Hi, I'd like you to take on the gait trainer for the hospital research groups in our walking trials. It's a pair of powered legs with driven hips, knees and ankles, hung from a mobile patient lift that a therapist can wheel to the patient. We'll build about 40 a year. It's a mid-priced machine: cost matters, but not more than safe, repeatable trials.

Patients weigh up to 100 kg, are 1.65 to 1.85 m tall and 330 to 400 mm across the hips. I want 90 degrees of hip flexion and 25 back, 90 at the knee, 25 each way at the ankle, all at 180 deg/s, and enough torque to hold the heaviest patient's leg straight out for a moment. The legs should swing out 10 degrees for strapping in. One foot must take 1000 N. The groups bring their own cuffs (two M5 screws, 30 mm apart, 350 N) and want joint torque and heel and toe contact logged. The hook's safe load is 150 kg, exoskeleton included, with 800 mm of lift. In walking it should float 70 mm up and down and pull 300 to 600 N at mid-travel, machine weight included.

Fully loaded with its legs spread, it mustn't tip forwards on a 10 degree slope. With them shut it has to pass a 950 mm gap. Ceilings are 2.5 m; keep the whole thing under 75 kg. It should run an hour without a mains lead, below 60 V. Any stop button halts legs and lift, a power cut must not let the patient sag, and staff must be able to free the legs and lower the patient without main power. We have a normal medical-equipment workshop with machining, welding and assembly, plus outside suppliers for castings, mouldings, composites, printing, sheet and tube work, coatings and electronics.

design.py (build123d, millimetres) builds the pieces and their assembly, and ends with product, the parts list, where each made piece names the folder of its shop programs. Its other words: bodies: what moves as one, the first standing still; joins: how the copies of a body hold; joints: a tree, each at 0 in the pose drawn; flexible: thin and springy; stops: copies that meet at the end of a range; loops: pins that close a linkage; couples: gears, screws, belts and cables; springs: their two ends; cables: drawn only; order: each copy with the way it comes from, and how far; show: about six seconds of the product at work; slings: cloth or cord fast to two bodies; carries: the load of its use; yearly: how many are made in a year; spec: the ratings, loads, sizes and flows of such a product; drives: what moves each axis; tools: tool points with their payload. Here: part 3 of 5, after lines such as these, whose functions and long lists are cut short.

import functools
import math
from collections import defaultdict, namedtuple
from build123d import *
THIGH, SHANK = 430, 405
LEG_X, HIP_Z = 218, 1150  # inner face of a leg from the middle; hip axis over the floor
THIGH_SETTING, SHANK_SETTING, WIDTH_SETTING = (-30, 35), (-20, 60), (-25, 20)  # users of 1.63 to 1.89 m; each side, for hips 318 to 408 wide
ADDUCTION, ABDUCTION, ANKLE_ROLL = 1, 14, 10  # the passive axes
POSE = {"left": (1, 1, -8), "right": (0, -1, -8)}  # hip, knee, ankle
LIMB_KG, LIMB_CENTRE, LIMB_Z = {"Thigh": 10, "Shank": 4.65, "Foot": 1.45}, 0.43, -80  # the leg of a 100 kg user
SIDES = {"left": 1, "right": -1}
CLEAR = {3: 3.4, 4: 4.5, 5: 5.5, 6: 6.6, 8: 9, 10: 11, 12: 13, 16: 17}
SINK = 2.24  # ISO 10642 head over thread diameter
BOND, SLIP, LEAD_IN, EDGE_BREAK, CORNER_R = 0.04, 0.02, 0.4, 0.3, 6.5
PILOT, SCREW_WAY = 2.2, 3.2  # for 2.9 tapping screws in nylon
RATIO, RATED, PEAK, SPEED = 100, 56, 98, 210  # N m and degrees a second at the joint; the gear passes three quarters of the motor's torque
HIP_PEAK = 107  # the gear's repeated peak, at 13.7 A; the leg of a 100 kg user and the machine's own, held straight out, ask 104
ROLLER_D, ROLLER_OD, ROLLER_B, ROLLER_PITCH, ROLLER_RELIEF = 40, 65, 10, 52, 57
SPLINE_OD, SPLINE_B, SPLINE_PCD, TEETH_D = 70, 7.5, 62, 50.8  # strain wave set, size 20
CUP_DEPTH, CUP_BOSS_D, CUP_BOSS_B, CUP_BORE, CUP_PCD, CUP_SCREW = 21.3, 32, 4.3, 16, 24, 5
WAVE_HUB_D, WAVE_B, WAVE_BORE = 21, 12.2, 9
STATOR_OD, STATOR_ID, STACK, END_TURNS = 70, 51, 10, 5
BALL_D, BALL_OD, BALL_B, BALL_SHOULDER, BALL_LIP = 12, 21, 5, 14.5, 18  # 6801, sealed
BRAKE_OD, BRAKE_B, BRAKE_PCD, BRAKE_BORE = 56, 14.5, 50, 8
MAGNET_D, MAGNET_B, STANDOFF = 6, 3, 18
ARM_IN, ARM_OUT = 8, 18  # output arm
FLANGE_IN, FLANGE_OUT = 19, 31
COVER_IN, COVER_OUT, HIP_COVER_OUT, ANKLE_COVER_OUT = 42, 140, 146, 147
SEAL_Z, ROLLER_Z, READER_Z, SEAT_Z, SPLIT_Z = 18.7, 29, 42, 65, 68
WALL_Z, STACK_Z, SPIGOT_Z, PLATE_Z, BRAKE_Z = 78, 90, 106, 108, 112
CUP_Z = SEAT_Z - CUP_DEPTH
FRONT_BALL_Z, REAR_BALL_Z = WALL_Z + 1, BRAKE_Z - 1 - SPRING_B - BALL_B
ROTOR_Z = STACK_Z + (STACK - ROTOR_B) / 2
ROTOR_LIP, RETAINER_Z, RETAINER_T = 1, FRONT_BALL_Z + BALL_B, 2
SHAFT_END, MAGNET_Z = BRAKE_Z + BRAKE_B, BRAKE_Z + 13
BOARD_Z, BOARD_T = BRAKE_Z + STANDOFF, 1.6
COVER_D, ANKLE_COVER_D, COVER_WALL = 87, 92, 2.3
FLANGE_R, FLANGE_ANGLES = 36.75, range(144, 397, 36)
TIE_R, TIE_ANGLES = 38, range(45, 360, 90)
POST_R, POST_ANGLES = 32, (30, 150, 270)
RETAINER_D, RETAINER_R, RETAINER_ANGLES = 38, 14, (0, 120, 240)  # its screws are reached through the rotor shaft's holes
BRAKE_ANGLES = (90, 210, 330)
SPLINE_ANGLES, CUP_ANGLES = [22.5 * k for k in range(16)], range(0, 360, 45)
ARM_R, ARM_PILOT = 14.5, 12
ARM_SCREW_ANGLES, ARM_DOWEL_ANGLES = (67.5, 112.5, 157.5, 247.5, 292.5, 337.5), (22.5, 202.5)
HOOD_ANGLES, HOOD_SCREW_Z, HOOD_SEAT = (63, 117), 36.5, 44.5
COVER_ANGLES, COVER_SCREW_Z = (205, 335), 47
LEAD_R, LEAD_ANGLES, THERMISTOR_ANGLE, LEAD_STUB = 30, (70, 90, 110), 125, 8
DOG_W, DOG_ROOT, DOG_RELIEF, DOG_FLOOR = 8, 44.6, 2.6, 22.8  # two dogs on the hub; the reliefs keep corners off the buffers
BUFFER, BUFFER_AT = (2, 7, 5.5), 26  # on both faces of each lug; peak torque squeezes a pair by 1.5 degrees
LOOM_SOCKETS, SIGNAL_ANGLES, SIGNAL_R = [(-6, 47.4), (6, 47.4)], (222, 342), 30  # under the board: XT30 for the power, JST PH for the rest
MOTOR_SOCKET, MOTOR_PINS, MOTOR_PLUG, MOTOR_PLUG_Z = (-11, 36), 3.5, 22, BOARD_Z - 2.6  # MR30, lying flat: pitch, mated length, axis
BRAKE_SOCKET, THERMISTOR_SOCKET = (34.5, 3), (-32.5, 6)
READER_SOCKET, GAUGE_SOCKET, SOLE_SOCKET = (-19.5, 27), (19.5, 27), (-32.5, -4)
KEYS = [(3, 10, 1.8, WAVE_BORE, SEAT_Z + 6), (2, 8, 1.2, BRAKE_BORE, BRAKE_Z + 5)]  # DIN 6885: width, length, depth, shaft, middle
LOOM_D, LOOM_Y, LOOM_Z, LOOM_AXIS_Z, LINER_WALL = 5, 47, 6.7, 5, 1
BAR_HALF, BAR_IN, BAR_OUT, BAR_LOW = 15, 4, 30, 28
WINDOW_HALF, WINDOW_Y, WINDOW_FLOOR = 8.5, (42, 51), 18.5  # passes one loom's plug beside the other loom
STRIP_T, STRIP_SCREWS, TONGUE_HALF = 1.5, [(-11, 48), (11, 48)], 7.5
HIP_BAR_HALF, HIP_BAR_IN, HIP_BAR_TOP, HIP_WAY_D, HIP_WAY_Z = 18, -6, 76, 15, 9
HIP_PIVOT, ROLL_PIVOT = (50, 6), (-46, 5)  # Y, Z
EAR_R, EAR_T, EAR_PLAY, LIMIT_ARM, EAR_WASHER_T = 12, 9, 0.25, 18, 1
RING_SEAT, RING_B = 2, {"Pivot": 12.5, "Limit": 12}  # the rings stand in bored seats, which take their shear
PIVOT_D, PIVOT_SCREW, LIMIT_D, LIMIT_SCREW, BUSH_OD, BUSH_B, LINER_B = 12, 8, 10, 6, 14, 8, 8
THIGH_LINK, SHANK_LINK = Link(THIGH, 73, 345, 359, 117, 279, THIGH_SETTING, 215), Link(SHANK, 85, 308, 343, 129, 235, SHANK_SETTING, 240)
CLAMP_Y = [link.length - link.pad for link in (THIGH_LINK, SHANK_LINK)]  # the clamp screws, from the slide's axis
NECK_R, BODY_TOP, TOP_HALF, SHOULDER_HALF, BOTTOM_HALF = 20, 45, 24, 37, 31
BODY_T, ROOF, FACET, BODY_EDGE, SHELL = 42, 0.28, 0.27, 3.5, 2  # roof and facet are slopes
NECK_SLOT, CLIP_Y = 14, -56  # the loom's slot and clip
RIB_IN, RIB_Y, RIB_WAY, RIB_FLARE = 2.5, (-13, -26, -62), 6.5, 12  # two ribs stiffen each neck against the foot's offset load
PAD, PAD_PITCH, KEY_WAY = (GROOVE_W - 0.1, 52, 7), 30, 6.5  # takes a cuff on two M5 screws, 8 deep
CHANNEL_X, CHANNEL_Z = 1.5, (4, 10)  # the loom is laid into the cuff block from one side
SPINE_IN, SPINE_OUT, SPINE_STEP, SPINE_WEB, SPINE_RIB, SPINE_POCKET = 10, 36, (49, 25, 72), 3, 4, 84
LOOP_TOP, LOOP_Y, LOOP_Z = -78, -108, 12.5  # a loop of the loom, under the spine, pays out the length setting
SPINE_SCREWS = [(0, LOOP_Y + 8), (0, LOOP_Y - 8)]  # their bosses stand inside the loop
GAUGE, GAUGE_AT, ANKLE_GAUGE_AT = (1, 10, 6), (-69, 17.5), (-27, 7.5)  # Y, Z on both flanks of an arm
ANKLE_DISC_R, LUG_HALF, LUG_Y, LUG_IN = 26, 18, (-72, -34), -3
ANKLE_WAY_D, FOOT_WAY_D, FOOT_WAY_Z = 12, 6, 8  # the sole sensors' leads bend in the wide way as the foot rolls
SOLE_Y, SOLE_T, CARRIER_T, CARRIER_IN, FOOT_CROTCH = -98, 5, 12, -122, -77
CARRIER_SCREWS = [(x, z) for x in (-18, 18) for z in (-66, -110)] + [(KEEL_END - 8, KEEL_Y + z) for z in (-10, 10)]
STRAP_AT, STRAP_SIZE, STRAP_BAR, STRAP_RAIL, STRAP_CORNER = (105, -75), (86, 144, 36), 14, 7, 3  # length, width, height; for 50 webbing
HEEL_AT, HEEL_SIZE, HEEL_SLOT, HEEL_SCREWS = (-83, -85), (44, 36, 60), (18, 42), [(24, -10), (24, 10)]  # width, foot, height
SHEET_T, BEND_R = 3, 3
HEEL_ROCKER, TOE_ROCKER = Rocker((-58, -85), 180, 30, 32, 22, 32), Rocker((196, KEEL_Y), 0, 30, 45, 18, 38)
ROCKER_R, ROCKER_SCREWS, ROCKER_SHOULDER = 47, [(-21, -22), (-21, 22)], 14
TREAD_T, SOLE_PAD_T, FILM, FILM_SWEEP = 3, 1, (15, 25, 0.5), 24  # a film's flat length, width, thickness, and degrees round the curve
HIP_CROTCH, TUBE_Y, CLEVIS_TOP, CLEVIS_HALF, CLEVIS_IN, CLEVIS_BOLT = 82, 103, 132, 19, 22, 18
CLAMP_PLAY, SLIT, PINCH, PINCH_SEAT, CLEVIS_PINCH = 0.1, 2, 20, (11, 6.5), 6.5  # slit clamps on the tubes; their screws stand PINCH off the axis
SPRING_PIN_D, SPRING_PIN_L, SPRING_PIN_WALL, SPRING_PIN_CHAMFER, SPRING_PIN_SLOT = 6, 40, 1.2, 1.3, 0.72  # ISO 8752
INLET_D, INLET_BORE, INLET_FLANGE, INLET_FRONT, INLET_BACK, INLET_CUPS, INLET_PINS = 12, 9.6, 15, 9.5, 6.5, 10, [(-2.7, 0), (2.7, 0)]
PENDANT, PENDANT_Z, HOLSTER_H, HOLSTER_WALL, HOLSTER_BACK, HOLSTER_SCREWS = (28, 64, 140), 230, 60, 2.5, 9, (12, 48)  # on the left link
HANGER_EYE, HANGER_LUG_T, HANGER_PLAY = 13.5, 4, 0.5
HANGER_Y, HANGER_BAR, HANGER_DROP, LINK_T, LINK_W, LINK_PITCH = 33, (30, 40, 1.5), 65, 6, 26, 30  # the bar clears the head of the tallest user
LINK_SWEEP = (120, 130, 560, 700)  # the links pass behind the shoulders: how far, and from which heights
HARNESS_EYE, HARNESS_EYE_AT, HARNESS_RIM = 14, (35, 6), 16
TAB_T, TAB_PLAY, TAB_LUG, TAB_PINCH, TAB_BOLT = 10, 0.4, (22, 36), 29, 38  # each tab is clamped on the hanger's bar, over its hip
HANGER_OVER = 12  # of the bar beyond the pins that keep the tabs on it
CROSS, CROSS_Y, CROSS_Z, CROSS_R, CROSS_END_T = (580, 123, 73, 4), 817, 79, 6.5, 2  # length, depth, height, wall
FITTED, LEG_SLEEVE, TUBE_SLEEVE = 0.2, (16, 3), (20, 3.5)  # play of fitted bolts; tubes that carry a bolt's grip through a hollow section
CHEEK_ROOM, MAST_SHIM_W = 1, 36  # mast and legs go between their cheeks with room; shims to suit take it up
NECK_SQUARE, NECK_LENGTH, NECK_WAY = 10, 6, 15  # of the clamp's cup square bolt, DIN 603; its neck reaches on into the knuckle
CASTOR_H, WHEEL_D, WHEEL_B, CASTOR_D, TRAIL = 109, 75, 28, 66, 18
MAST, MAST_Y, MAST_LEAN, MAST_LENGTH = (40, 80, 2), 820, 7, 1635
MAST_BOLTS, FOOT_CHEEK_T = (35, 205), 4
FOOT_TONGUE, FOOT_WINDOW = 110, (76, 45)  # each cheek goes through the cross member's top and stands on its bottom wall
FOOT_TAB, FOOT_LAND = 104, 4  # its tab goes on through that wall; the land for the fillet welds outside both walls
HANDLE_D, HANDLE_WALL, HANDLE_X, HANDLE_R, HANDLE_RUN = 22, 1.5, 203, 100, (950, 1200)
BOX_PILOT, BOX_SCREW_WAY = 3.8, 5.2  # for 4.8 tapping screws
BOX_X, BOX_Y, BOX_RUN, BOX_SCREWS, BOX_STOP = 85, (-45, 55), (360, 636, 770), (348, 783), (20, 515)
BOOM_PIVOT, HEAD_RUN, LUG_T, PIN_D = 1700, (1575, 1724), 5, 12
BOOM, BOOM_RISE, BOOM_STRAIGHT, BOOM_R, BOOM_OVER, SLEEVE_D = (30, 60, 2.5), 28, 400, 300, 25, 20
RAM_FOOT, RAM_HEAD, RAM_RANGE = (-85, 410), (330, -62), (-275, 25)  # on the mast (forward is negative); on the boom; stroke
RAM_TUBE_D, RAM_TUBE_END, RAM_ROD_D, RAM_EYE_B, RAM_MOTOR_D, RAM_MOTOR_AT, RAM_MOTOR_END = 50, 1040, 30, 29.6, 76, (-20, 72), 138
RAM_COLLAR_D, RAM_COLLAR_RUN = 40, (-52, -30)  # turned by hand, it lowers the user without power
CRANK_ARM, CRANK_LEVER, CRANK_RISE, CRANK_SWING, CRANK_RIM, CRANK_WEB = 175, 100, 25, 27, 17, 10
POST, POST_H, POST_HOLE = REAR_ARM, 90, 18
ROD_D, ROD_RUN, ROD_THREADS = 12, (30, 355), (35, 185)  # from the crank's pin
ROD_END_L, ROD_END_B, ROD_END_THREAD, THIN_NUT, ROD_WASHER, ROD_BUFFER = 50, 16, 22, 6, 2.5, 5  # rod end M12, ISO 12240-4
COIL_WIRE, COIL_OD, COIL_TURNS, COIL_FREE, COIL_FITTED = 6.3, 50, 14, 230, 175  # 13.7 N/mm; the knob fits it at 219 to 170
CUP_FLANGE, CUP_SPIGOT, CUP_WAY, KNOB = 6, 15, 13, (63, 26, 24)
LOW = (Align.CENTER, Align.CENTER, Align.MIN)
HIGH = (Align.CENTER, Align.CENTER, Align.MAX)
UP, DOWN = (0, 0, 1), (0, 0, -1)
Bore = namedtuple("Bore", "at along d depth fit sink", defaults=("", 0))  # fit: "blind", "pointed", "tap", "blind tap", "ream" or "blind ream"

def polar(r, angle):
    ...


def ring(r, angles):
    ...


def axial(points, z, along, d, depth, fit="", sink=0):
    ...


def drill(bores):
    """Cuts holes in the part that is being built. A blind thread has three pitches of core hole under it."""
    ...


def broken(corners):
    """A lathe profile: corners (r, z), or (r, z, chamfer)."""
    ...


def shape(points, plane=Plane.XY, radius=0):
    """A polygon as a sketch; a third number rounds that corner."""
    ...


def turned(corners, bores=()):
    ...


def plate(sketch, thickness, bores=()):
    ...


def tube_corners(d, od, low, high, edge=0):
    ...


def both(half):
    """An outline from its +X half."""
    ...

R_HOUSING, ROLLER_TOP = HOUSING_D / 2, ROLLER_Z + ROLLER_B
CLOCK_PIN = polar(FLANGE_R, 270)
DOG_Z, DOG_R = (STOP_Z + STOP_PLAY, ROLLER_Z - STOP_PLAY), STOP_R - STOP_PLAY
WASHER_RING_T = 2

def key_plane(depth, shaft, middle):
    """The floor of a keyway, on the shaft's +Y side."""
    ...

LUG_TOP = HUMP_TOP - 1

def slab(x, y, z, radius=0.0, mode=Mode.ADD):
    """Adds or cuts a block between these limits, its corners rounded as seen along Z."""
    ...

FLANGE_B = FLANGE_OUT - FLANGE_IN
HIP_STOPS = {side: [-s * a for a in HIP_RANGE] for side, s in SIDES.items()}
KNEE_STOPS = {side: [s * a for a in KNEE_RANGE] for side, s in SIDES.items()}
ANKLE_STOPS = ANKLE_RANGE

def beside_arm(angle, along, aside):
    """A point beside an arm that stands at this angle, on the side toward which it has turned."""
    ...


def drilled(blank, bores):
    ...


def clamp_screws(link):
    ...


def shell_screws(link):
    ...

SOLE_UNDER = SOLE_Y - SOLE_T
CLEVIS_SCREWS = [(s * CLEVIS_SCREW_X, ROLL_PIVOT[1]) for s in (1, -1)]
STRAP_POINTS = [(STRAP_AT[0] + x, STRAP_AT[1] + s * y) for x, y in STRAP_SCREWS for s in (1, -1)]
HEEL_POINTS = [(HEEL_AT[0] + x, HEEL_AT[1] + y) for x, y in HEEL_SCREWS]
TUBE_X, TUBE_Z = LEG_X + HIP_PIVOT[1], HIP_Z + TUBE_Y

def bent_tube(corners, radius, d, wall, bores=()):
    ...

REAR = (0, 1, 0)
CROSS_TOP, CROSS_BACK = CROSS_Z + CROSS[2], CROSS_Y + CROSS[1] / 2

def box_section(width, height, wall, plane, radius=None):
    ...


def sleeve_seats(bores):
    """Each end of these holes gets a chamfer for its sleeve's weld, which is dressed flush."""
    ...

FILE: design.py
def make_castor_fork():
    axle = Plane((TRAIL, 0, WHEEL_D / 2), z_dir=REAR)
    with BuildPart() as part:
        with Locations((0, 0, WHEEL_D / 2)):
            Cylinder(CASTOR_D / 2, 97.9 - WHEEL_D / 2, align=LOW)
        fillet(part.edges().group_by(Axis.Z)[-1], 4)
        with Locations(axle):
            Cylinder(25, 50)
            Cylinder(WHEEL_D / 2 + 2, WHEEL_B + 3, mode=Mode.SUBTRACT)
            Cylinder(4, 54)
        drill([Bore((0, 0, 98), DOWN, 16.1, 8.1)])
    return part.part


def make_castor_wheel():
    with BuildPart() as part:
        Cylinder(WHEEL_D / 2, WHEEL_B)
        fillet(part.edges().filter_by(GeomType.CIRCLE), 7)
        Cylinder(9, WHEEL_B + 2.8)
        Hole(4.05)
    return part.part


def make_castor_pedal():  # drawn fast to the fork
    with BuildPart() as part:
        extrude(shape([(20, 80), (55, 80), (88, 88), (88, 94), (55, 92), (20, 94)], Plane.XZ), 17, both=True)
        Cylinder(CASTOR_D / 2, 2 * CASTOR_H, mode=Mode.SUBTRACT)
    return part.part


def make_clamp_lever():
    with BuildPart() as part:
        for x, z, wide, high in ((0, 27, 15, 13), (28, 32, 13, 11), (60, 42, 15, 11), (90, 50, 16, 10)):
            with BuildSketch(Plane((x, 0, z), x_dir=REAR, z_dir=(1, 0, 0))):
                Ellipse(wide / 2, high / 2)
        loft()
        revolve(shape(broken([(0, 0), (9.5, 0), (9.5, 9), (12.5, 9), (11, 38, 2), (0, 38)]), Plane.XZ), Axis.Z)
        drill([Bore((0, 0, 0), UP, 10, 20)])
    return part.part


def make_cup_square_bolt():
    with BuildPart() as part:
        revolve(shape([(0, -80), (4.4, -80), (5, -79.4), (5, 0), (12, 0), (12, 1.5), (7, 4.5), (0, 5)], Plane.XZ), Axis.Z)
        Box(NECK_SQUARE, NECK_SQUARE, NECK_LENGTH, align=HIGH)
    return part.part


# Mast pieces are drawn along the mast from the middle of its foot: plates with x rearward and y up it.
MAST_HOLES = [*sleeve_seats([Bore((MAST[0] / 2, 0, z), (-1, 0, 0), TUBE_SLEEVE[0] + FITTED, MAST[0]) for z in MAST_BOLTS]),
              *[Bore((MAST[0] / 2, 0, z), (-1, 0, 0), BOX_PILOT, MAST[2]) for z in BOX_SCREWS]]
LEAN_SLOPE = math.tan(math.radians(MAST_LEAN))


def make_mast():
    with BuildPart() as part:
        extrude(box_section(*MAST, Plane.XY.offset(-20)), MAST_LENGTH + 20)
        split(bisect_by=Plane((0, 0, 0), z_dir=(0, -LEAN_SLOPE, 1)))
        drill(MAST_HOLES)
    return part.part


def plumb(x, y):
    """A point of a mast plate, given rearward and straight up from the middle of the cross member's top."""
    return tuple(Vector(CROSS_Y - MAST_Y + x, y).rotate(Axis.Z, MAST_LEAN))[:2]


def make_foot_cheek():  # welded round its tab, and on top along its outer face and round its ends, clear of the mast's foot
    *_, height, wall = CROSS
    tongue = both([(FOOT_TONGUE / 2, FOOT_LAND), (FOOT_TONGUE / 2, wall - height), (FOOT_TAB / 2, wall - height),
                   (FOOT_TAB / 2, -height - FOOT_LAND, 2)])
    with BuildSketch() as sketch:
        add(shape([*[(*plumb(x, y), *r) for x, y, *r in tongue[::-1]], *both([(MAST_SHIM_W / 2 + 2, MAST_BOLTS[1] + 25, 12)])]))
        with Locations(plumb(0, -height / 2)):
            SlotOverall(*FOOT_WINDOW, rotation=MAST_LEAN, mode=Mode.SUBTRACT)
    return plate(sketch.sketch, FOOT_CHEEK_T, axial([(0, y) for y in MAST_BOLTS], 0, UP, CLEAR[12], FOOT_CHEEK_T))


def make_mast_shim():
    with BuildPart() as part:
        slab((-MAST_SHIM_W / 2, MAST_SHIM_W / 2), (MAST_BOLTS[0] - 18, MAST_BOLTS[1] + 25), (0, CHEEK_ROOM / 2), 8)
        drill(axial([(0, y) for y in MAST_BOLTS], 0, UP, CLEAR[12], CHEEK_ROOM))
    return part.part


def pin_hole(x, y):
    return [Bore((x, y, 0), UP, PIN_D, LUG_T, "ream")]


def head_plate_outline():
    return shape(both([(MAST[1] / 2 - 7, HEAD_RUN[0], 20), (MAST[1] / 2 - 7, MAST_LENGTH), (21, HEAD_RUN[1], 20)]))


def mast_lug_outline():
    x, y = RAM_FOOT
    return shape([(-MAST[1] / 2, y - 50), (-MAST[1] / 2, y + 25), (x - 18, y + 18, 16), (x - 18, y - 14, 16)])


def boom_lug_outline():
    x, y = RAM_HEAD
    return shape([(x - 36, 5, 5), (x + 36, 5, 5), (x + 18, y - 18, 16), (x - 18, y - 18, 16)])


def hanger_lug_outline():
    foot = HANGER_BAR[1] / 2 - HANGER_DROP
    return shape([(-HANGER_BAR[0] / 2 + 2, foot), (HANGER_BAR[0] / 2 - 2, foot), (19, 19, 16), (-19, 19, 16)])


def make_head_plate():
    return plate(head_plate_outline(), LUG_T, pin_hole(0, BOOM_PIVOT))


def make_mast_lug():
    return plate(mast_lug_outline(), LUG_T, pin_hole(*RAM_FOOT))


def make_boom_lug():
    return plate(boom_lug_outline(), LUG_T, pin_hole(*RAM_HEAD))


def make_hanger_lug():
    return plate(hanger_lug_outline(), HANGER_LUG_T, [Bore((0, (PIN_D - HANGER_EYE) / 2, 0), UP, HANGER_EYE, HANGER_LUG_T)])


HANDLE_PATH = [(MAST[0] / 2, 0, HANDLE_RUN[0]), (HANDLE_X, 0, HANDLE_RUN[0]), (HANDLE_X, 0, HANDLE_RUN[1]), (MAST[0] / 2, 0, HANDLE_RUN[1])]


def make_handle():
    return bent_tube(HANDLE_PATH, HANDLE_R, HANDLE_D, HANDLE_WALL)


# The boom is drawn from its pivot, x along its first straight. Its last straight lies level and ends at the crank.
MAST_FRAME = Pos(0, MAST_Y, CROSS_TOP) * Rot(-MAST_LEAN, 0, 0)
BOOM_AT = (MAST_FRAME * Pos(0, 0, BOOM_PIVOT)).position
BOOM_CORNER = BOOM_STRAIGHT + BOOM_R * math.tan(math.radians(BOOM_RISE / 2))
CRANK_NOSE, CRANK_HEAD = polar(CRANK_ARM, 180 - CRANK_RISE), polar(CRANK_LEVER, 90 - CRANK_SWING / 2)  # rearward and up from its pivot
CRANK_AT = (0, HANGER_Y - CRANK_NOSE[0], BOOM_AT.Z + polar(BOOM_CORNER, BOOM_RISE)[1])
BOOM_LEVEL = BOOM_AT.Y - polar(BOOM_CORNER, BOOM_RISE)[0] - CRANK_AT[1]
BOOM_TIP, BOOM_END = ((BOOM_CORNER + polar(run, BOOM_RISE)[0], -polar(run, BOOM_RISE)[1]) for run in (BOOM_LEVEL, BOOM_LEVEL + BOOM_OVER))
BOOM_PATH = [(-BOOM_OVER, 0), (BOOM_CORNER, 0), BOOM_END]
BOOM_HOLES = axial([(0, 0), BOOM_TIP], BOOM[0] / 2, DOWN, SLEEVE_D + 0.2, BOOM[0])
HANGER_Z = CRANK_AT[2] + CRANK_NOSE[1]


def make_boom():
    with BuildPart() as part:
        with BuildLine() as path:
            FilletPolyline(*BOOM_PATH, radius=BOOM_R)
        sweep(box_section(BOOM[1], BOOM[0], BOOM[2], Plane.YZ.offset(-BOOM_OVER)), path.wire())
        drill(BOOM_HOLES)
    return part.part


SLEEVE = tube_corners(BUSH_OD, SLEEVE_D, 0.3 - MAST[0] / 2, MAST[0] / 2 - 0.3, 0.5)


def make_pivot_sleeve():
    return turned(SLEEVE)


CRANK_PINS = [(0, 0), CRANK_NOSE, CRANK_HEAD]
CRANK_HOLES = [hole for at in CRANK_PINS for hole in pin_hole(*at)]


def crank_outline():
    with BuildSketch() as sketch:
        add(shape(CRANK_PINS))
        offset(amount=CRANK_RIM)
        with BuildSketch(mode=Mode.SUBTRACT) as window:
            add(shape(CRANK_PINS))
            offset(amount=-CRANK_WEB / 2)
            fillet(window.vertices(), CRANK_WEB)
    return sketch.sketch


def make_relief_crank():
    return plate(crank_outline(), LUG_T, CRANK_HOLES)


# Along the spring's rod, from the crank's pin, with the hanger at the top. A buffer on the rod ends the travel on each side of the post.
POST_FRONT = ROD_END_L + THIN_NUT + ROD_WASHER + ROD_BUFFER
COIL_START = POST_FRONT + POST[1] + CUP_FLANGE
LOW_STOP = COIL_START + CUP_SPIGOT + 2 * CRANK_HEAD[0]
POST_HOLES = [Bore((0, -POST[1] / 2, CRANK_HEAD[1] - BOOM[1] / 2), REAR, POST_HOLE, POST[1])]


def make_spring_post():
    with BuildPart() as part:
        extrude(box_section(*POST, Plane.XY), POST_H)
        drill(POST_HOLES)
    return part.part


def make_spring_rod():
    return turned(tube_corners(0, ROD_D, *ROD_RUN, 0.5))


def spring_cup(*pilot):
    r, way = COIL_OD / 2 - COIL_WIRE - 0.5, CUP_WAY / 2
    return turned([*(pilot or [(way, -CUP_FLANGE)]), (COIL_OD / 2 + 1, -CUP_FLANGE), (COIL_OD / 2 + 1, 0), (r, 0), (r, CUP_SPIGOT, 2), (way, CUP_SPIGOT)])


def make_spring_cup():
    return spring_cup()


def make_spring_seat():  # it guides the rod
    r, end = POST_HOLE / 2 - 0.2, -CUP_FLANGE - 2 * POST[2]
    return spring_cup((CUP_WAY / 2, end), (r, end, LEAD_IN), (r, -CUP_FLANGE))


def make_relief_spring():
    return washer(COIL_OD - 2 * COIL_WIRE, COIL_OD, COIL_FITTED)


def make_rod_end_eye():
    with BuildPart() as part:
        Cylinder(15, ROD_END_B - 4, rotation=(0, 90, 0))
        add(turned([(0, 12), (6, 12), (8.75, 17), (8.75, ROD_END_L - 6.5), (10.5, ROD_END_L - 6.5), (10.5, ROD_END_L), (0, ROD_END_L)]))
        Sphere(11.13, rotation=(0, 90, 0), mode=Mode.SUBTRACT)
        drill([Bore((0, 0, ROD_END_L), DOWN, ROD_D, ROD_END_THREAD)])
    return part.part


def make_rod_end_ball():
    with BuildPart() as part:
        Sphere(11.1, rotation=(0, 90, 0))
        Box(ROD_END_B, 30, 30, mode=Mode.INTERSECT)
        Cylinder(PIN_D / 2, ROD_END_B, rotation=(0, 90, 0), mode=Mode.SUBTRACT)
    return part.part


def make_relief_knob():
    d, hub, height = KNOB
    with BuildPart() as part:
        with BuildSketch(Plane.XY.offset(height / 2)):
            Circle(d / 2)
            with PolarLocations(0.6 * d, 7):
                Circle(0.19 * d, mode=Mode.SUBTRACT)
        extrude(amount=height / 2)
        Cylinder(hub / 2, height, align=LOW)
        Hole(ROD_D / 2)
    return part.part


LINK_X = TUBE_X + CLEVIS_HALF  # inner face of a suspension link
LINK_BOLTS = [(HANGER_Y, HANGER_Z - HANGER_DROP - TUBE_Z - TAB_BOLT - k * LINK_PITCH) for k in (0, 1)]  # from the pelvis tube
KEEPER_X = LINK_X + WIDTH_SETTING[1] + SPRING_PIN_D / 2 + 1
HANGER_HALF = KEEPER_X + HANGER_OVER
HANGER_BAR_HOLES = [Bore((s * KEEPER_X, -HANGER_BAR[0] / 2, 0), REAR, SPRING_PIN_D, HANGER_BAR[0]) for s in (1, -1)]


def make_hanger_bar():
    with BuildPart() as part:
        extrude(box_section(*HANGER_BAR, Plane.YZ), HANGER_HALF, both=True)
        drill(HANGER_BAR_HOLES)
    return part.part

TAB_HOLES = [Bore((TAB_LUG[0], TAB_PINCH, TAB_T / 2), (-1, 0, 0), CLEAR[5], TAB_LUG[0] - SLIT / 2),
             Bore((-TAB_LUG[0], TAB_PINCH, TAB_T / 2), (1, 0, 0), 5, TAB_LUG[0] - SLIT / 2, "tap"),
             *axial([(0, -TAB_BOLT - k * LINK_PITCH) for k in (0, 1)], 0, UP, CLEAR[8], TAB_T)]


def hanger_tab_outline():
    (x, y), rim, (lug, top), (width, height, wall) = HARNESS_EYE_AT, HARNESS_RIM, TAB_LUG, HANGER_BAR
    with BuildSketch() as sketch:
        add(shape(both([(LINK_W / 2, -TAB_BOLT - LINK_PITCH - LINK_W / 2, 10), (LINK_W / 2, -TAB_BOLT, 10), (x + rim, y - rim / 2, 14),
                        (x + rim, y + rim, 14), (lug, y + rim, 1), (lug, top, 2)])))
        RectangleRounded(width + TAB_PLAY, height + TAB_PLAY, wall + 1, mode=Mode.SUBTRACT)
        Rectangle(SLIT, top, align=(Align.CENTER, Align.MIN), mode=Mode.SUBTRACT)
        with Locations((x, y), (-x, y)):
            Circle(HARNESS_EYE / 2, mode=Mode.SUBTRACT)
    return sketch.sketch


def make_hanger_tab():  # it hangs on the bar with its clamp open too; the user's harness hooks into its two eyes
    return plate(hanger_tab_outline(), TAB_T, TAB_HOLES)


HOLSTER_HOLES = axial([(LINK_SWEEP[0], PENDANT_Z + z) for z in HOLSTER_SCREWS], 0, UP, SCREW_WAY, LINK_T)


def link_blank():
    back, *heights = LINK_SWEEP
    with BuildSketch() as outline:
        with BuildLine():
            FilletPolyline((-CLEVIS_BOLT, PINCH), (2 * CLEVIS_BOLT, PINCH), *zip((back, back, HANGER_Y), heights), LINK_BOLTS[0], radius=1.5 * LINK_W)
            offset(amount=LINK_W / 2)
        make_face()
    return plate(outline.sketch, LINK_T,
                 [*axial(LINK_BOLTS, 0, UP, CLEAR[8], LINK_T), *axial([(CLEVIS_BOLT, PINCH), (-CLEVIS_BOLT, PINCH)], 0, UP, CLEAR[6], LINK_T)])


def make_suspension_link():
    return drilled(link_blank(), HOLSTER_HOLES)


BOOM_FRAME = Location(Plane(BOOM_AT, x_dir=(0, -polar(1, BOOM_RISE)[0], polar(1, BOOM_RISE)[1]), z_dir=(-1, 0, 0)))
RAM_LOW, RAM_HIGH = (MAST_FRAME * Pos(0, *RAM_FOOT)).position, (BOOM_FRAME * Pos(*RAM_HEAD)).position
RAM_LENGTH = (RAM_HIGH - RAM_LOW).length


def make_ram_case():
    with BuildPart() as part:
        slab((-32, 35), (-52, 30), (28, 125), 14)
        fillet(part.edges().group_by(Axis.Z)[-1], 8)
        Cylinder(15, RAM_EYE_B, rotation=(0, 90, 0))
        Box(RAM_EYE_B, 30, 30, align=LOW)
        with Locations((0, 0, 120)):
            Cylinder(RAM_TUBE_D / 2, RAM_TUBE_END - 120, align=LOW)
        with Locations(Plane((30, *RAM_MOTOR_AT), z_dir=(1, 0, 0))):
            add(turned([(0, 0), (RAM_MOTOR_D / 2, 0), (RAM_MOTOR_D / 2, RAM_MOTOR_END - 46, 6), (19, RAM_MOTOR_END - 46), (19, RAM_MOTOR_END - 30, 3),
                        (0, RAM_MOTOR_END - 30)]))
        drill([Bore((0, 0, RAM_TUBE_END), DOWN, RAM_ROD_D + 0.1, RAM_TUBE_END - 250), Bore((-20, 0, 0), (1, 0, 0), PIN_D + 0.05, 40)])
    return part.part


def make_ram_rod():
    with BuildPart() as part:
        with Locations((0, 0, -25)):
            Cylinder(RAM_ROD_D / 2, 470, align=HIGH)
        add(turned(tube_corners(0, RAM_COLLAR_D, *RAM_COLLAR_RUN, 2)))
        Cylinder(14, RAM_EYE_B, rotation=(0, 90, 0))
        Box(20, 20, 26, align=HIGH)
        drill([Bore((-20, 0, 0), (1, 0, 0), PIN_D + 0.05, 40)])
    return part.part


def make_control_box():  # with its mounting rail and its battery
    x = MAST[0] / 2
    with BuildPart() as part:
        slab((x + 4, x + BOX_X), BOX_Y, (BOX_RUN[0], BOX_RUN[2]), 14)
        fillet(part.edges().group_by(Axis.Z)[0] + part.edges().group_by(Axis.Z)[-1], 7)
        slab((x + 4, x + BOX_X + 2), (BOX_Y[0] - 2, BOX_Y[1] + 2), (BOX_RUN[1] - 1, BOX_RUN[1] + 5), 15)
        slab((x, x + 4), (-18, 18), (BOX_SCREWS[0] - 10, BOX_SCREWS[1] + 10))
        slab((x + 15, x + 60), (10, 46), (BOX_RUN[0] - 22, BOX_RUN[0]), 8)  # plugs
        drill([*[Bore((x, 0, z), (1, 0, 0), BOX_SCREW_WAY, 4) for z in BOX_SCREWS], Bore((x + BOX_X, *BOX_STOP), (-1, 0, 0), 22, 14)])
    return part.part


def make_lift_stop_collar():
    return turned([(0, -10), (11, -10), (11, 0), (20, 0), (20, 14, 2), (6, 14), (6, 8), (8, 8), (8, 4), (0, 4)])


def make_lift_stop_head():
    return turned([(0, 4), (7.9, 4), (7.9, 8), (5.9, 8), (5.9, 18), (22, 18, 1), (22, 38, 5), (0, 38)])


def make_hand_control():  # it hooks over the handle
    with BuildPart() as part:
        r = HANDLE_D / 2
        slab((-24, 24), (-r - 3, r + 3), (-160, -32), 9)
        extrude(shape([(-r - 3, -3), (-r - 3, r + 3, 12), (r + 3, r + 3, 12), (r + 3, -34), (r, -34), (r, r, r - 0.1), (-r, r, r - 0.1), (-r, -3)],
                      Plane.YZ), 12, both=True)
        with Locations(*[Plane((0, r + 3, z), z_dir=REAR) for z in (-60, -90)]):
            Cylinder(9, 3)
    return part.part


def make_plug(width, height, wall):  # closes a tube; round if it has no height
    with BuildPart() as part:
        for inset, amount in ((0, 3), (wall - 0.02, -5)):
            with BuildSketch():
                RectangleRounded(width - 2 * inset, height - 2 * inset, wall + 1 - inset) if height else Circle(width / 2 - inset)
            extrude(amount=amount)
    return part.part


# ================================================================ Fasteners
def screw(d, length, head, socket=0, depth=0):
    """head: its profile from the shank round to the axis."""
    with BuildPart() as part:
        revolve(shape(broken([(0, -length), (d / 2, -length, 0.1 * d), *head]), Plane.XZ), Axis.Z)
        if socket:
            with BuildSketch(Plane.XY.offset(head[-1][1])):
                RegularPolygon(socket / 2, 6, major_radius=False)
            extrude(amount=-depth, mode=Mode.SUBTRACT)
    return part.part


CAP_HEAD = {3: (5.5, 2.5), 4: (7, 3), 5: (8.5, 4), 6: (10, 5), 8: (13, 6), 10: (16, 8)}
BUTTON_HEAD = {3: (5.7, 1.65, 2), 4: (7.6, 2.2, 2.5), 6: (10.5, 3.3, 4), 8: (14, 4.4, 5)}
HEXAGON = {6: (10, 4, 5.2, 7), 8: (13, 5.3, 6.8, 9.2), 10: (16, 6.4, 8.4, 11.4), 12: (18, 7.5, 10.8, 14.4), 16: (24, 10, 14.8, 19)}  # flats, head, nut, lock nut


def cap_screw(d, length):
    head, key = CAP_HEAD[d]
    return screw(d, length, [(d / 2, 0), (head / 2, 0), (head / 2, d, 0.1 * d), (0, d)], key, 0.55 * d)


def button_screw(d, length):
    head, high, key = BUTTON_HEAD[d]
    return screw(d, length, [(d / 2, 0), (head / 2, 0), (head / 2, 0.15 * high), (0.42 * head, 0.55 * high), (0.26 * head, high), (0, high)], key,
                 0.6 * high)


def sunk_screw(d, length):
    return screw(d, length, [(d / 2, (1 - SINK) * d / 2), (SINK * d / 2, 0), (0, 0)], 0.65 * d, 0.4 * d)


def tapping_screw(length, d=2.9):
    return screw(d, length, [(d / 2, 0), (0.95 * d, 0), (0.95 * d, 0.83 * d, d / 3), (0, 0.83 * d)], 0.7 * d, d / 2)


def shoulder_screw(d, length, thread, run, head, high):  # ISO 7379; its origin is where the shoulder seats
    return screw(thread, run, [(thread / 2, 0), (d / 2 - 0.015, 0), (d / 2 - 0.015, length), (head / 2, length), (head / 2, length + high, 0.5),
                               (0, length + high)], d / 2, 0.6 * high)


def hexagon(flats, height, others, bore=0, bore_depth=0):
    with BuildPart() as part:
        with BuildSketch():
            RegularPolygon(flats / 2, 6, major_radius=False)
        extrude(amount=height)
        revolve(shape(broken(others), Plane.XZ), Axis.Z)
        if bore:
            drill([Bore((0, 0, 0), UP, bore, bore_depth)])
    return part.part


def hex_bolt(d, length):
    return hexagon(*HEXAGON[d][:2], [(0, -length), (d / 2, -length, 0.6), (d / 2, 0), (0, 0)])


def lock_nut(d):
    flats, _, nut, high = HEXAGON[d]
    return hexagon(flats, nut, [(0, nut), (0.47 * flats, nut), (0.4 * flats, high), (0, high)], d, high)


def dome_nut(d):
    r = 0.475 * HEXAGON[d][0]
    return hexagon(HEXAGON[d][0], 0.8 * d,
                   [(0, 0.8 * d), (r, 0.8 * d), *[(polar(r, a)[0], 2 * d - r + polar(r, a)[1]) for a in (0, 22, 45, 68)], (0, 2 * d)], d, 1.3 * d)


def make_standoff():
    with BuildPart() as part:
        add(hexagon(5.5, STANDOFF, [(0, -6), (1.5, -6, 0.3), (1.5, 0), (0, 0)]))
        drill([Bore((0, 0, STANDOFF), DOWN, 3, 7)])
    return part.part


def make_inlet_nut():
    with BuildPart() as part:
        with BuildSketch(Plane.XY.offset(2)):
            RegularPolygon(7, 6, major_radius=False)
            Circle(INLET_D / 2 + 0.04, mode=Mode.SUBTRACT)
        extrude(amount=2)
    return part.part


def washer(d, od, thickness):
    return turned(tube_corners(d, od, 0, thickness))


def make_spring_pin():
    with BuildPart() as part:
        Cylinder(SPRING_PIN_D / 2, SPRING_PIN_L, align=HIGH)
        chamfer(part.edges().filter_by(GeomType.CIRCLE), SPRING_PIN_CHAMFER, SPRING_PIN_WALL / 2)
        Hole(SPRING_PIN_D / 2 - SPRING_PIN_WALL)
        with Locations((0, -SPRING_PIN_D / 2, 0)):
            Box(SPRING_PIN_SLOT, SPRING_PIN_D, SPRING_PIN_L, align=HIGH, mode=Mode.SUBTRACT)
    return part.part


def make_band_stud():  # its head is pressed in flush
    return turned([(0, 0), (3, 0), (3, 16, 0.6), (0, 16)])


def dowel(d, length):
    return turned(tube_corners(0, d, 0, length, 0.1 * d))


# ================================================================ Where each copy stands, what holds it, and the order of assembly
PLACES, BODIES = defaultdict(list), defaultdict(list, base=[])
JOINS, JOINTS, STOPS, LOOPS, SPRINGS, SLINGS, COUPLES, DRIVES, CABLES, TOOLS = ([] for _ in range(10))
HERE, RISE, FALL = Location(), (0, 1, 0), (0, -1, 0)


def point(frame, *at):
    return tuple((frame * Pos(*at)).position)


def heading(frame, way):
    return tuple((frame * Pos(*way)).position - frame.position)


def facing(at, way):
    return Location(Plane(at, z_dir=way))


def copy(piece, body, place):
    PLACES[piece].append(place)
    BODIES[body].append(name := f"{piece}-{len(PLACES[piece])}")
    return name


def join(kind, first, *others):
    JOINS.extend([first, other, kind] for other in others)


def joint(name, kind, on, moves, frame, at, axis, **more):
    JOINTS.append({"name": name, "type": kind, "on": on, "moves": moves, "at": point(frame, *at), "axis": heading(frame, axis), **more})


def stops(name, ends, *between):
    STOPS.extend({"joint": name, "at": end, "between": list(between)} for end in ends)


def cable(d, finish, *runs):
    """Each run is a body, a frame, and points in it with their directions."""
    CABLES.append({"d": d, "finish": finish,
                   "through": [[body, point(frame, *at), heading(frame, Vector(way).normalized())] for body, frame, *points in runs
                               for at, way in points]})


class Group:
    """A unit that is built on the bench, in one frame."""

    def __init__(self, name, body, frame=HERE):
        self.name, self.body, self.frame, self.steps = name, body, frame, []

    def step(self, copies, way, travel):
        self.steps.append({"put": copies, **({"from": heading(self.frame, way), "travel": travel} if self.steps else {})})
        return copies

    def put(self, piece, place=HERE, way=UP, travel=150, body=None):
        return self.step([copy(piece, body or self.body, self.frame * place)], way, travel)[0]

    def unit(self, parts, place=HERE, way=UP, travel=150):
        """The parts of a bought unit, each with its body."""
        return self.step([copy(piece, body or self.body, self.frame * place) for piece, body in parts.items()], way, travel)

    def many(self, piece, points, way, travel=60, body=None):
        """Screws, nuts or washers at these points, which face the way that they come from."""
        return self.step([copy(piece, body or self.body, self.frame * facing(p, way)) for p in points], way, travel)

    def slip(self, piece, place, *path, body=None):
        """A piece that comes by several straight moves, which are given from its place outward."""
        self.steps.append({"put": [name := copy(piece, body or self.body, self.frame * place)], "path": [heading(self.frame, move) for move in path]})
        return name

    def thread(self, piece, place):
        self.steps.append({"put": [name := copy(piece, self.body, self.frame * place)], "in_place": "threaded"})
        return name

    def take(self, group, way=UP, travel=150):
        self.steps.append({"group": group.name, "steps": group.steps})
        self.steps.append({"put": [f"@{group.name}"], "from": heading(self.frame, way), "travel": travel})


def level(points, z):
    return [(x, y, z) for x, y in points]


def fit_drive(name, fixed, moving, frame, turned_frame, carrier, ends, posed, sense):
    """One joint's drive on its slide or hip arm. sense: the way of flexion about the frame's Z."""
    rotor, ankle = f"{name} rotor", "ankle" in name
    turn = frame.inverse() * turned_frame
    gear = Group(f"{name} gear", fixed, frame)
    housing = gear.put("Ankle gear housing" if ankle else "Gear housing")
    gear.unit({"Output bearing outer ring": fixed, "Output bearing inner ring": moving}, Pos(0, 0, ROLLER_Z), DOWN, 30)
    hub = gear.put("Output hub", turn, DOWN, 40, moving)
    disc = Group(f"{name} clamp disc", moving, turned_frame)
    join("glue", disc.put("Clamp disc"), disc.put("Encoder ring", Pos(0, 0, ROLLER_TOP + 1), UP, 10))
    gear.take(disc, UP, 40)
    cup = gear.put("Flexspline", turn * Pos(0, 0, SEAT_Z), UP, 40, moving)
    gear.put("Washer ring", turn * Pos(0, 0, CUP_Z + CUP_BOSS_B), UP, 40, moving)
    gear.many("Flexspline screw", [point(turn, *p) for p in level(ring(CUP_PCD / 2, CUP_ANGLES), CUP_Z + CUP_BOSS_B + WASHER_RING_T)], UP,
              body=moving)
    gear.put("Circular spline", Pos(0, 0, SEAT_Z), UP, 20)
    gear.many("Spline screw", level(ring(SPLINE_PCD / 2, SPLINE_ANGLES), SEAT_Z + SPLINE_B), UP, 20)

    spindle = Group(f"{name} rotor shaft", rotor, frame)
    shaft = spindle.put("Rotor shaft")
    magnets = spindle.put("Motor rotor", Pos(0, 0, ROTOR_Z), UP, 45)
    spindle.put("Bearing retainer", Pos(0, 0, RETAINER_Z), DOWN, 30, fixed)
    for z, way in ((FRONT_BALL_Z, DOWN), (REAR_BALL_Z, UP)):
        join("press", shaft, spindle.unit({"Rotor bearing inner ring": rotor, "Rotor bearing outer ring": fixed}, Pos(0, 0, z), way, 30)[0])
    spindle.put("Brake key", Location(key_plane(*KEYS[1][2:])), (0, 1, 0), 25)
    join("glue", shaft, magnets, spindle.put("Encoder magnet", Pos(0, 0, MAGNET_Z), UP, 10))
    motor = Group(f"{name} motor", fixed, frame)
    case = motor.put("Motor housing")
    stator = motor.unit({"Motor stator": None, "Motor windings": None}, Pos(0, 0, STACK_Z), UP, 40)[0]
    join("glue", case, stator)
    motor.take(spindle, UP, 70)
    motor.many("Retainer screw", level(ring(RETAINER_R, RETAINER_ANGLES), RETAINER_Z + RETAINER_T), UP, 55)
    motor.put("Bearing spring", Pos(0, 0, REAR_BALL_Z + BALL_B), UP, 30)
    motor.put("End plate", HERE, UP, 30)
    motor.put("Wave shim", Pos(0, 0, SEAT_Z + WAVE_B), DOWN, 20, rotor)
    motor.slip("Wave key", Location(key_plane(*KEYS[0][2:])), (0, 5, 0), (0, 0, -20), body=rotor)
    wave = motor.put("Wave generator", Pos(0, 0, SEAT_Z), DOWN, 20, rotor)
    motor.many("Shaft washer", [(0, 0, SEAT_Z)], DOWN, 10, rotor)
    join("glue", shaft, *motor.many("Shaft screw", [(0, 0, SEAT_Z - 1)], DOWN, 20, rotor))  # thread locker
    gear.take(motor, UP, 30)
    gear.many("Tie screw", level(ring(TIE_R, TIE_ANGLES), BRAKE_Z), UP, 70)
    gear.unit({"Brake body": fixed, "Brake disc": rotor}, Pos(0, 0, BRAKE_Z), UP, 25)
    gear.many("Brake screw", level(ring(BRAKE_PCD / 2, BRAKE_ANGLES), BRAKE_Z + BRAKE_B), UP, 30)
    gear.many("Standoff", level(ring(POST_R, POST_ANGLES), BRAKE_Z), UP, 30)
    gear.put("Drive board", Pos(0, 0, BOARD_Z), UP, 20)
    gear.many("Board screw", level(ring(POST_R, POST_ANGLES), BOARD_Z + BOARD_T), UP, 20)
    join("glue", housing, gear.many("Encoder reader", [(0, R_HOUSING, READER_Z)], (0, 1, 0), 25)[0])
    join("press", housing, gear.put("Clocking pin", Pos(*CLOCK_PIN, FLANGE_OUT - 5), DOWN, 15))
    join("press", hub, *gear.many("Drive pin", [point(turn, *p) for p in level(ring(ARM_R, ARM_DOWEL_ANGLES), ARM_OUT + 9)], DOWN, 25, moving))
    flange = Group(f"{name} flange", fixed, frame)
    bar = flange.put(carrier)
    join("press", bar, flange.put("Output seal", Pos(0, 0, SEAL_Z), DOWN, 35))
    for a in ends:
        place = Pos(*beside_arm(a, BUFFER_AT, (DOG_W + BUFFER[0]) / 2), DOG_Z[0]) * Rot(0, 0, a)
        buffers = [flange.put("Stop buffer", Rot(0, 0, dog) * place, UP, 25) for dog in (0, 180)]
        join("glue", bar, *buffers)
        stops(name, [sense * a - posed], buffers[0], hub)
    if "hip" in name:
        for piece, y, way in (("Hip arm liner", LUG_TOP, RISE), ("Hip liner", BAR_LOW + LINER_B, FALL)):
            join("glue", bar, *flange.many(piece, [(0, y, HIP_WAY_Z)], way, 30))
    gear.take(flange, DOWN, 30)
    gear.many("Flange screw", level(ring(FLANGE_R, FLANGE_ANGLES), FLANGE_IN), DOWN, 35)

    joint(name, "hinge", fixed, moving, frame, (0, 0, ROLLER_Z + ROLLER_B / 2), (0, 0, sense), range=sorted(sense * a - posed for a in ends))
    joint(rotor, "hinge", fixed, rotor, frame, (0, 0, STACK_Z), (0, 0, sense))
    COUPLES.append({"follows": rotor, "drive": name, "ratio": -RATIO, "between": [wave, cup], "unit": True})
    DRIVES.append({"joint": name, "by": [stator, magnets], "rated": RATED, "peak": HIP_PEAK if "hip" in name else PEAK, "speed": SPEED, "brake": True})
    stubs, back = STACK_Z + STACK + END_TURNS + LEAD_STUB, MOTOR_SOCKET[0] + MOTOR_PLUG
    for k, at in zip((-1, 0, 1), ring(LEAD_R, LEAD_ANGLES)):  # motor phases: a quarter turn into the back of their plug
        y = MOTOR_SOCKET[1] + k * MOTOR_PINS
        cable(1.8, "red silicone", (fixed, frame, ((*at, stubs), UP), ((back + 6, y, MOTOR_PLUG_Z - 6), UP), ((back, y, MOTOR_PLUG_Z), (-1, 0, 0)),
                                    ((MOTOR_SOCKET[0], y, MOTOR_PLUG_Z), (-1, 0, 0))))
    cable(1.2, "white plastic", (fixed, frame, ((*polar(LEAD_R, THERMISTOR_ANGLE), stubs), UP), ((*polar(37, 150), BRAKE_Z + 9), (*polar(1, 240), 0)),
                                 ((*THERMISTOR_SOCKET, BOARD_Z), UP)))
    for s, socket in zip((1, -1), SIGNAL_ANGLES[:2 - ankle]):  # the looms' thin cores go round the brake to their own plugs
        cable(2.4, "black plastic", (fixed, frame, ((*LOOM_SOCKETS[s < 0], BOARD_Z), DOWN),
                                     *[((*polar(38.5, 90 + s * a), BRAKE_Z + 5), (*polar(s, 180 + s * a), 0)) for a in (35, 60, 85)],
                                     ((*polar(SIGNAL_R, socket), BOARD_Z), UP)))
    for y in (BRAKE_SOCKET[1] + 1, BRAKE_SOCKET[1] - 1):  # brake
        cable(1.3, "blue silicone", (fixed, frame, ((BRAKE_OD / 2, y, BRAKE_Z + 5), (1, 0, 0)), ((BRAKE_SOCKET[0], y, BRAKE_Z + 11), UP),
                                     ((BRAKE_SOCKET[0], y, BOARD_Z), UP)))
    cable(1.5, "grey plastic", (fixed, frame, ((0, R_HOUSING + 1.2, READER_Z + 3), UP), ((-11, R_HOUSING + 1, 70), UP),
                                ((-12, R_HOUSING + 1, BRAKE_Z), UP), ((*READER_SOCKET, BOARD_Z), UP)))  # output encoder
    return gear, bar


def close_drive(group, name, body, frame):
    """Hood and cover go on last, when the looms are plugged in."""
    group.body, group.frame, ankle = body, frame, "ankle" in name
    group.slip("Ankle hood" if ankle else "Hood", HERE, (0, 0, FLANGE_B + 2), (0, 20, 0))
    for a in HOOD_ANGLES:
        group.many("Hood screw", [(*polar(HOOD_SEAT, a), HOOD_SCREW_Z)], (*polar(1, a), 0), 20)
    group.put("Left hip cover" if name == "left hip" else "Ankle cover" if ankle else "Drive cover", HERE, UP, 110)
    for a in COVER_ANGLES:
        group.many("Cover screw", [(*polar(COVER_D / 2, a), COVER_SCREW_Z)], (*polar(1, a), 0), 35)


TURN_R = 3 * LOOM_D


def loom_in(x=-3):
    """From the bar above a joint, through the flange's window and the hump, to the board."""
    return ((x, LOOM_Y + TURN_R + 1, LOOM_Z), FALL), ((x, LOOM_Y, LOOM_Z + TURN_R + 1), UP), ((x, LOOM_Y, COVER_IN + 5),
            UP), ((*LOOM_SOCKETS[0], BOARD_Z - 30), UP), ((*LOOM_SOCKETS[0], BOARD_Z), UP)


def loom_out(x=3):
    """From the board back to the bar, and out at its lower end."""
    return ((*LOOM_SOCKETS[1], BOARD_Z), DOWN), ((*LOOM_SOCKETS[1], BOARD_Z - 30), DOWN), ((x, LOOM_Y, COVER_IN + 5),
            DOWN), ((x, LOOM_Y, LOOM_Z + TURN_R + 1), DOWN), ((x, LOOM_Y - TURN_R - 1, LOOM_Z), FALL)


def fit_arm(group, piece, fixed, frame):
    """An output arm goes onto its hub; the group stands in the arm's frame. The joint's torque is the difference of its two gauges,
    in which sideways bending and the load along the link cancel."""
    arm = group.put(piece, HERE, DOWN, 60)
    group.many("Arm screw", level(ring(ARM_R, ARM_SCREW_ANGLES), ARM_IN), DOWN, 30)
    (y, z), half, under = (ANKLE_GAUGE_AT, LUG_HALF, RIB_IN - 0.8) if piece == "Ankle arm" else (GAUGE_AT, NECK_R, SPINE_IN - 0.8)
    for s in (1, -1):
        join("glue", arm, group.put("Torque gauge", Pos(s * (half + GAUGE[0] / 2), y, z - GAUGE[2] / 2), (s, 0, 0), 10))
        x = s * (RIB_WAY - 1)
        cable(1.2, "grey plastic",
              (group.body, group.frame, ((s * (half + 0.8), y, z - GAUGE[2] / 2), DOWN), ((s * (half - 4), y, under), (-s, 0, 0)),
               ((x, y + 9, LOOM_AXIS_Z), RISE), ((x, -6, LOOM_AXIS_Z), RISE)),
              (fixed, frame, ((s - 3, BAR_LOW, LOOM_Z), RISE), ((0.7 * s, WINDOW_Y[0] + 1.8, FLANGE_IN - 2), UP),
               ((0.7 * s, WINDOW_Y[0] + 1.8, FLANGE_OUT + 2), UP), ((7 + 0.7 * s, R_HOUSING + 1.5, COVER_IN), UP),
               ((15 + 0.7 * s, R_HOUSING, BRAKE_Z), UP), ((GAUGE_SOCKET[0] + 0.7 * s, GAUGE_SOCKET[1], BOARD_Z), UP)))
    return arm


def fit_link(leg, name, link, upper, lower, upper_frame, frame, lower_frame, drive, bar):
    """A thigh or shank, between the drive above it and the next one. Two screws draw the slide between cuff block and spine."""
    kind = name.split()[1].capitalize()
    leg.body, leg.frame, turn = name, frame, -1 if link is SHANK_LINK else 1
    fit_arm(leg, f"{kind} spine", upper, upper_frame)
    leg.take(drive, FALL, 180)
    drop = Pos(0, -link.length, 0)
    block = leg.put("Cuff block", Pos(0, -link.pad, 0) * Rot(0, 0, 90 - 90 * turn), DOWN, 30)
    TOOLS.append({"on": block, "at": point(frame, 0, -LIMB_CENTRE * link.length, LIMB_Z), "payload_kg": LIMB_KG[kind]})
    low_screw, high_screw = leg.many("Clamp screw", level(clamp_screws(link), SPINE_OUT), UP, 40)
    leg.put(f"{kind} groove cover", drop * Pos(0, 0, BAR_IN - STRIP_T), DOWN, 20, lower)
    leg.many("Groove cover screw", [(x, y - link.length, BAR_IN - STRIP_T) for x, y in STRIP_SCREWS], DOWN, 20, lower)
    leg.put(f"{kind} inner shell", HERE, DOWN, 40)
    leg.many("Spine screw", level(SPINE_SCREWS, LOOP_Z + SPINE_WEB), UP, 40)
    leg.put(f"{kind} outer shell", HERE, UP, 130)
    leg.many("Shell screw", level(shell_screws(link), ARM_OUT - 4), DOWN, 40)
    ends = list(link.setting)
    joint(f"{name} length", "slide", name, lower, lower_frame, (0, CLAMP_Y[0], ARM_OUT), FALL, range=ends, holds_by=[block, bar])
    stops(f"{name} length", ends[:1], low_screw, bar)
    stops(f"{name} length", ends[1:], high_screw, bar)
    aside, loop = turn * (CHANNEL_X + LOOM_D / 2 + 0.2), TURN_R + link.setting[1] / math.tau  # drawn out, the loop keeps the least radius
    under, over = SHELL + LOOM_D / 2 + 0.1, LOOP_Z - LOOM_D / 2 - 0.1
    slack = [((polar(loop, -a)[0], LOOP_Y + polar(loop, -a)[1], under if a < 135 else over if a > 180 else (under + over) / 2), (*polar(1, -a - 90), 0))
             for a in range(0, 361, 45)]
    cable(LOOM_D, "black rubber", (upper, upper_frame, *loom_out()),
          (name, frame, *[((0, y, LOOM_AXIS_Z), FALL) for y in (0, CLIP_Y + 3, CLIP_Y - 3)], *slack,
           *[((aside, y, LOOM_Z), FALL) for y in (link.bar - link.length, PAD[1] / 2 - link.pad, -PAD[1] / 2 - link.pad)]),
          (lower, lower_frame, *loom_in()))


def fit_bushes(group, clevis, half, pivot):
    for s in (1, -1):
        join("press", clevis, *group.many("Pivot bush", [(s * (half + EAR_PLAY + (EAR_T - BUSH_B) / 2), *pivot)], (s, 0, 0), 15))


def fit_pins(group, half, pivot, limit_y, body):
    """Hardened rings are screwed into seats in the arm's flanks: two make a clevis's pivot, two more run in its arcs."""
    for s in (1, -1):
        group.many("Pivot washer", [(s * (half - RING_SEAT + RING_B["Pivot"] - EAR_WASHER_T), *pivot)], (s, 0, 0), 20, body)
        for kind, y in (("Pivot", pivot[0]), ("Limit", limit_y)):
            sleeve, = group.many(f"{kind} ring", [(s * (half - RING_SEAT), y, pivot[1])], (s, 0, 0), 20, body)
            group.many(f"{kind} screw", [(s * (half - RING_SEAT + RING_B[kind]), y, pivot[1])], (s, 0, 0), 40, body)
    return sleeve


def fit_foot(side, frame):
    s, name = SIDES[side], f"{side} foot"
    under = frame * Location(Plane((0, SOLE_UNDER, 0), x_dir=(-1, 0, 0), z_dir=RISE))  # x is forward on the left, rearward on the right
    flat = lambda points, z: [(s * x, y, z) for x, y in points]
    foot = Group(name, name, under)
    sole = foot.put("Footplate", HERE if s > 0 else Pos(0, 0, SOLE_T) * Rot(0, 180, 0))
    carrier = foot.put("Sole carrier" if s > 0 else "Right sole carrier", Pos(0, 0, -CARRIER_T), DOWN, 20)
    foot.many("Carrier screw", flat(CARRIER_SCREWS, -CARRIER_T), DOWN, 20)
    clevis = foot.put("Foot clevis", under.inverse() * frame, UP, 20)
    foot.many("Clevis screw", flat(CLEVIS_SCREWS, -CARRIER_T), DOWN, 30)
    join("glue", clevis, *foot.many("Foot liner", [(0, FOOT_WAY_Z, FOOT_CROTCH - SOLE_UNDER)], DOWN, 40))
    foot.frame = frame
    fit_bushes(foot, clevis, LUG_HALF, ROLL_PIVOT)
    foot.frame = under
    for turn in (0, 180):
        foot.put("Strap bracket", Pos(*flat([STRAP_AT], 0)[0]) * Rot(0, 0, turn), DOWN, 50)
    foot.put("Heel upright", Pos(*flat([HEEL_AT], 0)[0]) * Rot(0, 0, 90 - 90 * s), DOWN, 70)
    foot.many("Bracket screw", flat(STRAP_POINTS + HEEL_POINTS, -SHEET_T), DOWN, 20)
    join("glue", sole, foot.put("Sole pad", Pos(0, 0, SOLE_T) if s > 0 else Pos(0, 0, SOLE_T + SOLE_PAD_T) * Rot(0, 180, 0), UP, 10))
    join("glue", carrier, foot.put("Mid tread", Pos(0, 0, -CARRIER_T - TREAD_T) if s > 0 else Pos(0, 0, -CARRIER_T) * Rot(0, 180, 0), DOWN, 10))
    leads, low = {}, 1.2 - CARRIER_T
    for kind, rocker, way in (("Heel", HEEL_ROCKER, -s), ("Toe", TOE_ROCKER, s)):
        place = Pos(*flat([rocker.at], 0)[0]) * Rot(0, 0, 90 - 90 * way)
        block = foot.put(f"{kind} rocker", place, DOWN, 20)
        foot.many("Carrier screw", [point(place, *at) for at in level(ROCKER_SCREWS, -CARRIER_T)], DOWN, 25)
        join("glue", block, foot.put("Sole sensor", place, DOWN, 15), foot.put(f"{kind} tread", place, DOWN, 20))
        run = [(way * 8, rocker.at[1], low), point(place, -rocker.flat, 0, low), point(place, -FILM[0], 0, low)]
        x = 0.8 * way
        leads[-x] = (name, under, *[((x, FOOT_WAY_Z, z), DOWN) for z in (FOOT_CROTCH - SOLE_UNDER, low + 6)],
                     *[((x, y, low), FALL) for y in (FOOT_WAY_Z - 6, rocker.at[1] + 7)], *[(at, (way, 0, 0)) for at in run])
    TOOLS.append({"on": sole, "at": point(under, s * 60, LIMB_Z, SOLE_T), "payload_kg": LIMB_KG["Foot"]})
    return foot, clevis, leads

def fit_leg(side):
    s, (hip, knee, ankle) = SIDES[side], POSE[side]
    names = {k: f"{side} {k}" for k in ("hip arm", "thigh", "knee slide", "shank", "ankle slide", "ankle arm", "foot")}
    at_hip = pelvis_frame(s) * Pos(0, *HIP_PIVOT) * Rot(ADDUCTION, 0, 0) * Pos(0, *HIP_PIVOT).inverse()
    thigh = at_hip * Rot(0, 0, -s * hip)
    at_knee = thigh * Pos(0, -THIGH, 0)
    shank = at_knee * Rot(0, 0, s * knee)
    at_ankle = shank * Pos(0, -SHANK, 0)
    arm = at_ankle * Rot(0, 0, -s * ankle)
    leg, _ = fit_drive(f"{side} hip", names["hip arm"], names["thigh"], at_hip, thigh, "Hip arm" if s > 0 else "Right hip arm", HIP_STOPS[side], hip, -s)
    knee_drive = fit_drive(f"{side} knee", names["knee slide"], names["shank"], at_knee, shank, f"{side.capitalize()} knee slide", KNEE_STOPS[side],
                           knee, s)
    ankle_drive = fit_drive(f"{side} ankle", names["ankle slide"], names["ankle arm"], at_ankle, arm, "Slide", ANKLE_STOPS, ankle, -s)
    fit_link(leg, names["thigh"], THIGH_LINK, names["hip arm"], names["knee slide"], at_hip, thigh, at_knee, *knee_drive)
    fit_link(leg, names["shank"], SHANK_LINK, names["knee slide"], names["ankle slide"], at_knee, shank, at_ankle, *ankle_drive)
    leg.body, leg.frame = names["ankle arm"], arm
    join("glue", fit_arm(leg, "Ankle arm", names["ankle slide"], at_ankle),
         *leg.many("Ankle liner", [(0, LUG_Y[1], ROLL_PIVOT[1])], FALL, 45))
    foot, clevis, leads = fit_foot(side, arm)
    leg.take(foot, FALL, 60)
    limit = fit_pins(leg, LUG_HALF, ROLL_PIVOT, ROLL_PIVOT[0] - LIMIT_ARM, names["ankle arm"])
    joint(f"{side} ankle roll", "hinge", names["ankle arm"], names["foot"], arm, (0, *ROLL_PIVOT), (1, 0, 0), range=[0, ANKLE_ROLL])
    stops(f"{side} ankle roll", [0, ANKLE_ROLL], limit, clevis)
    for x, in_foot in leads.items():  # the two sole sensors' leads lie side by side
        to_hump = (((SOLE_SOCKET[0] - x, SOLE_SOCKET[1], BOARD_Z), DOWN), ((*polar(35 + x, 168), BRAKE_Z + 7), (0.2, 1, 0)),
                   ((*polar(36.5 + x, 125), BRAKE_Z + 6), (1, 0.8, 0)), ((x - 3, LOOM_Y, PLATE_Z), DOWN))
        cable(1.5, "black rubber", (names["ankle slide"], at_ankle, *to_hump, *loom_out(3 + x)[2:]),
              (names["ankle arm"], arm, ((x, 0, LOOM_AXIS_Z), FALL), ((x, *ROLL_PIVOT), FALL)), in_foot)
    close_drive(leg, f"{side} knee", names["knee slide"], at_knee)
    close_drive(leg, f"{side} ankle", names["ankle slide"], at_ankle)
    return leg, at_hip


def pelvis_frame(s):
    return Location(Plane((s * LEG_X, 0, HIP_Z), x_dir=(0, s, 0), z_dir=(s, 0, 0)))
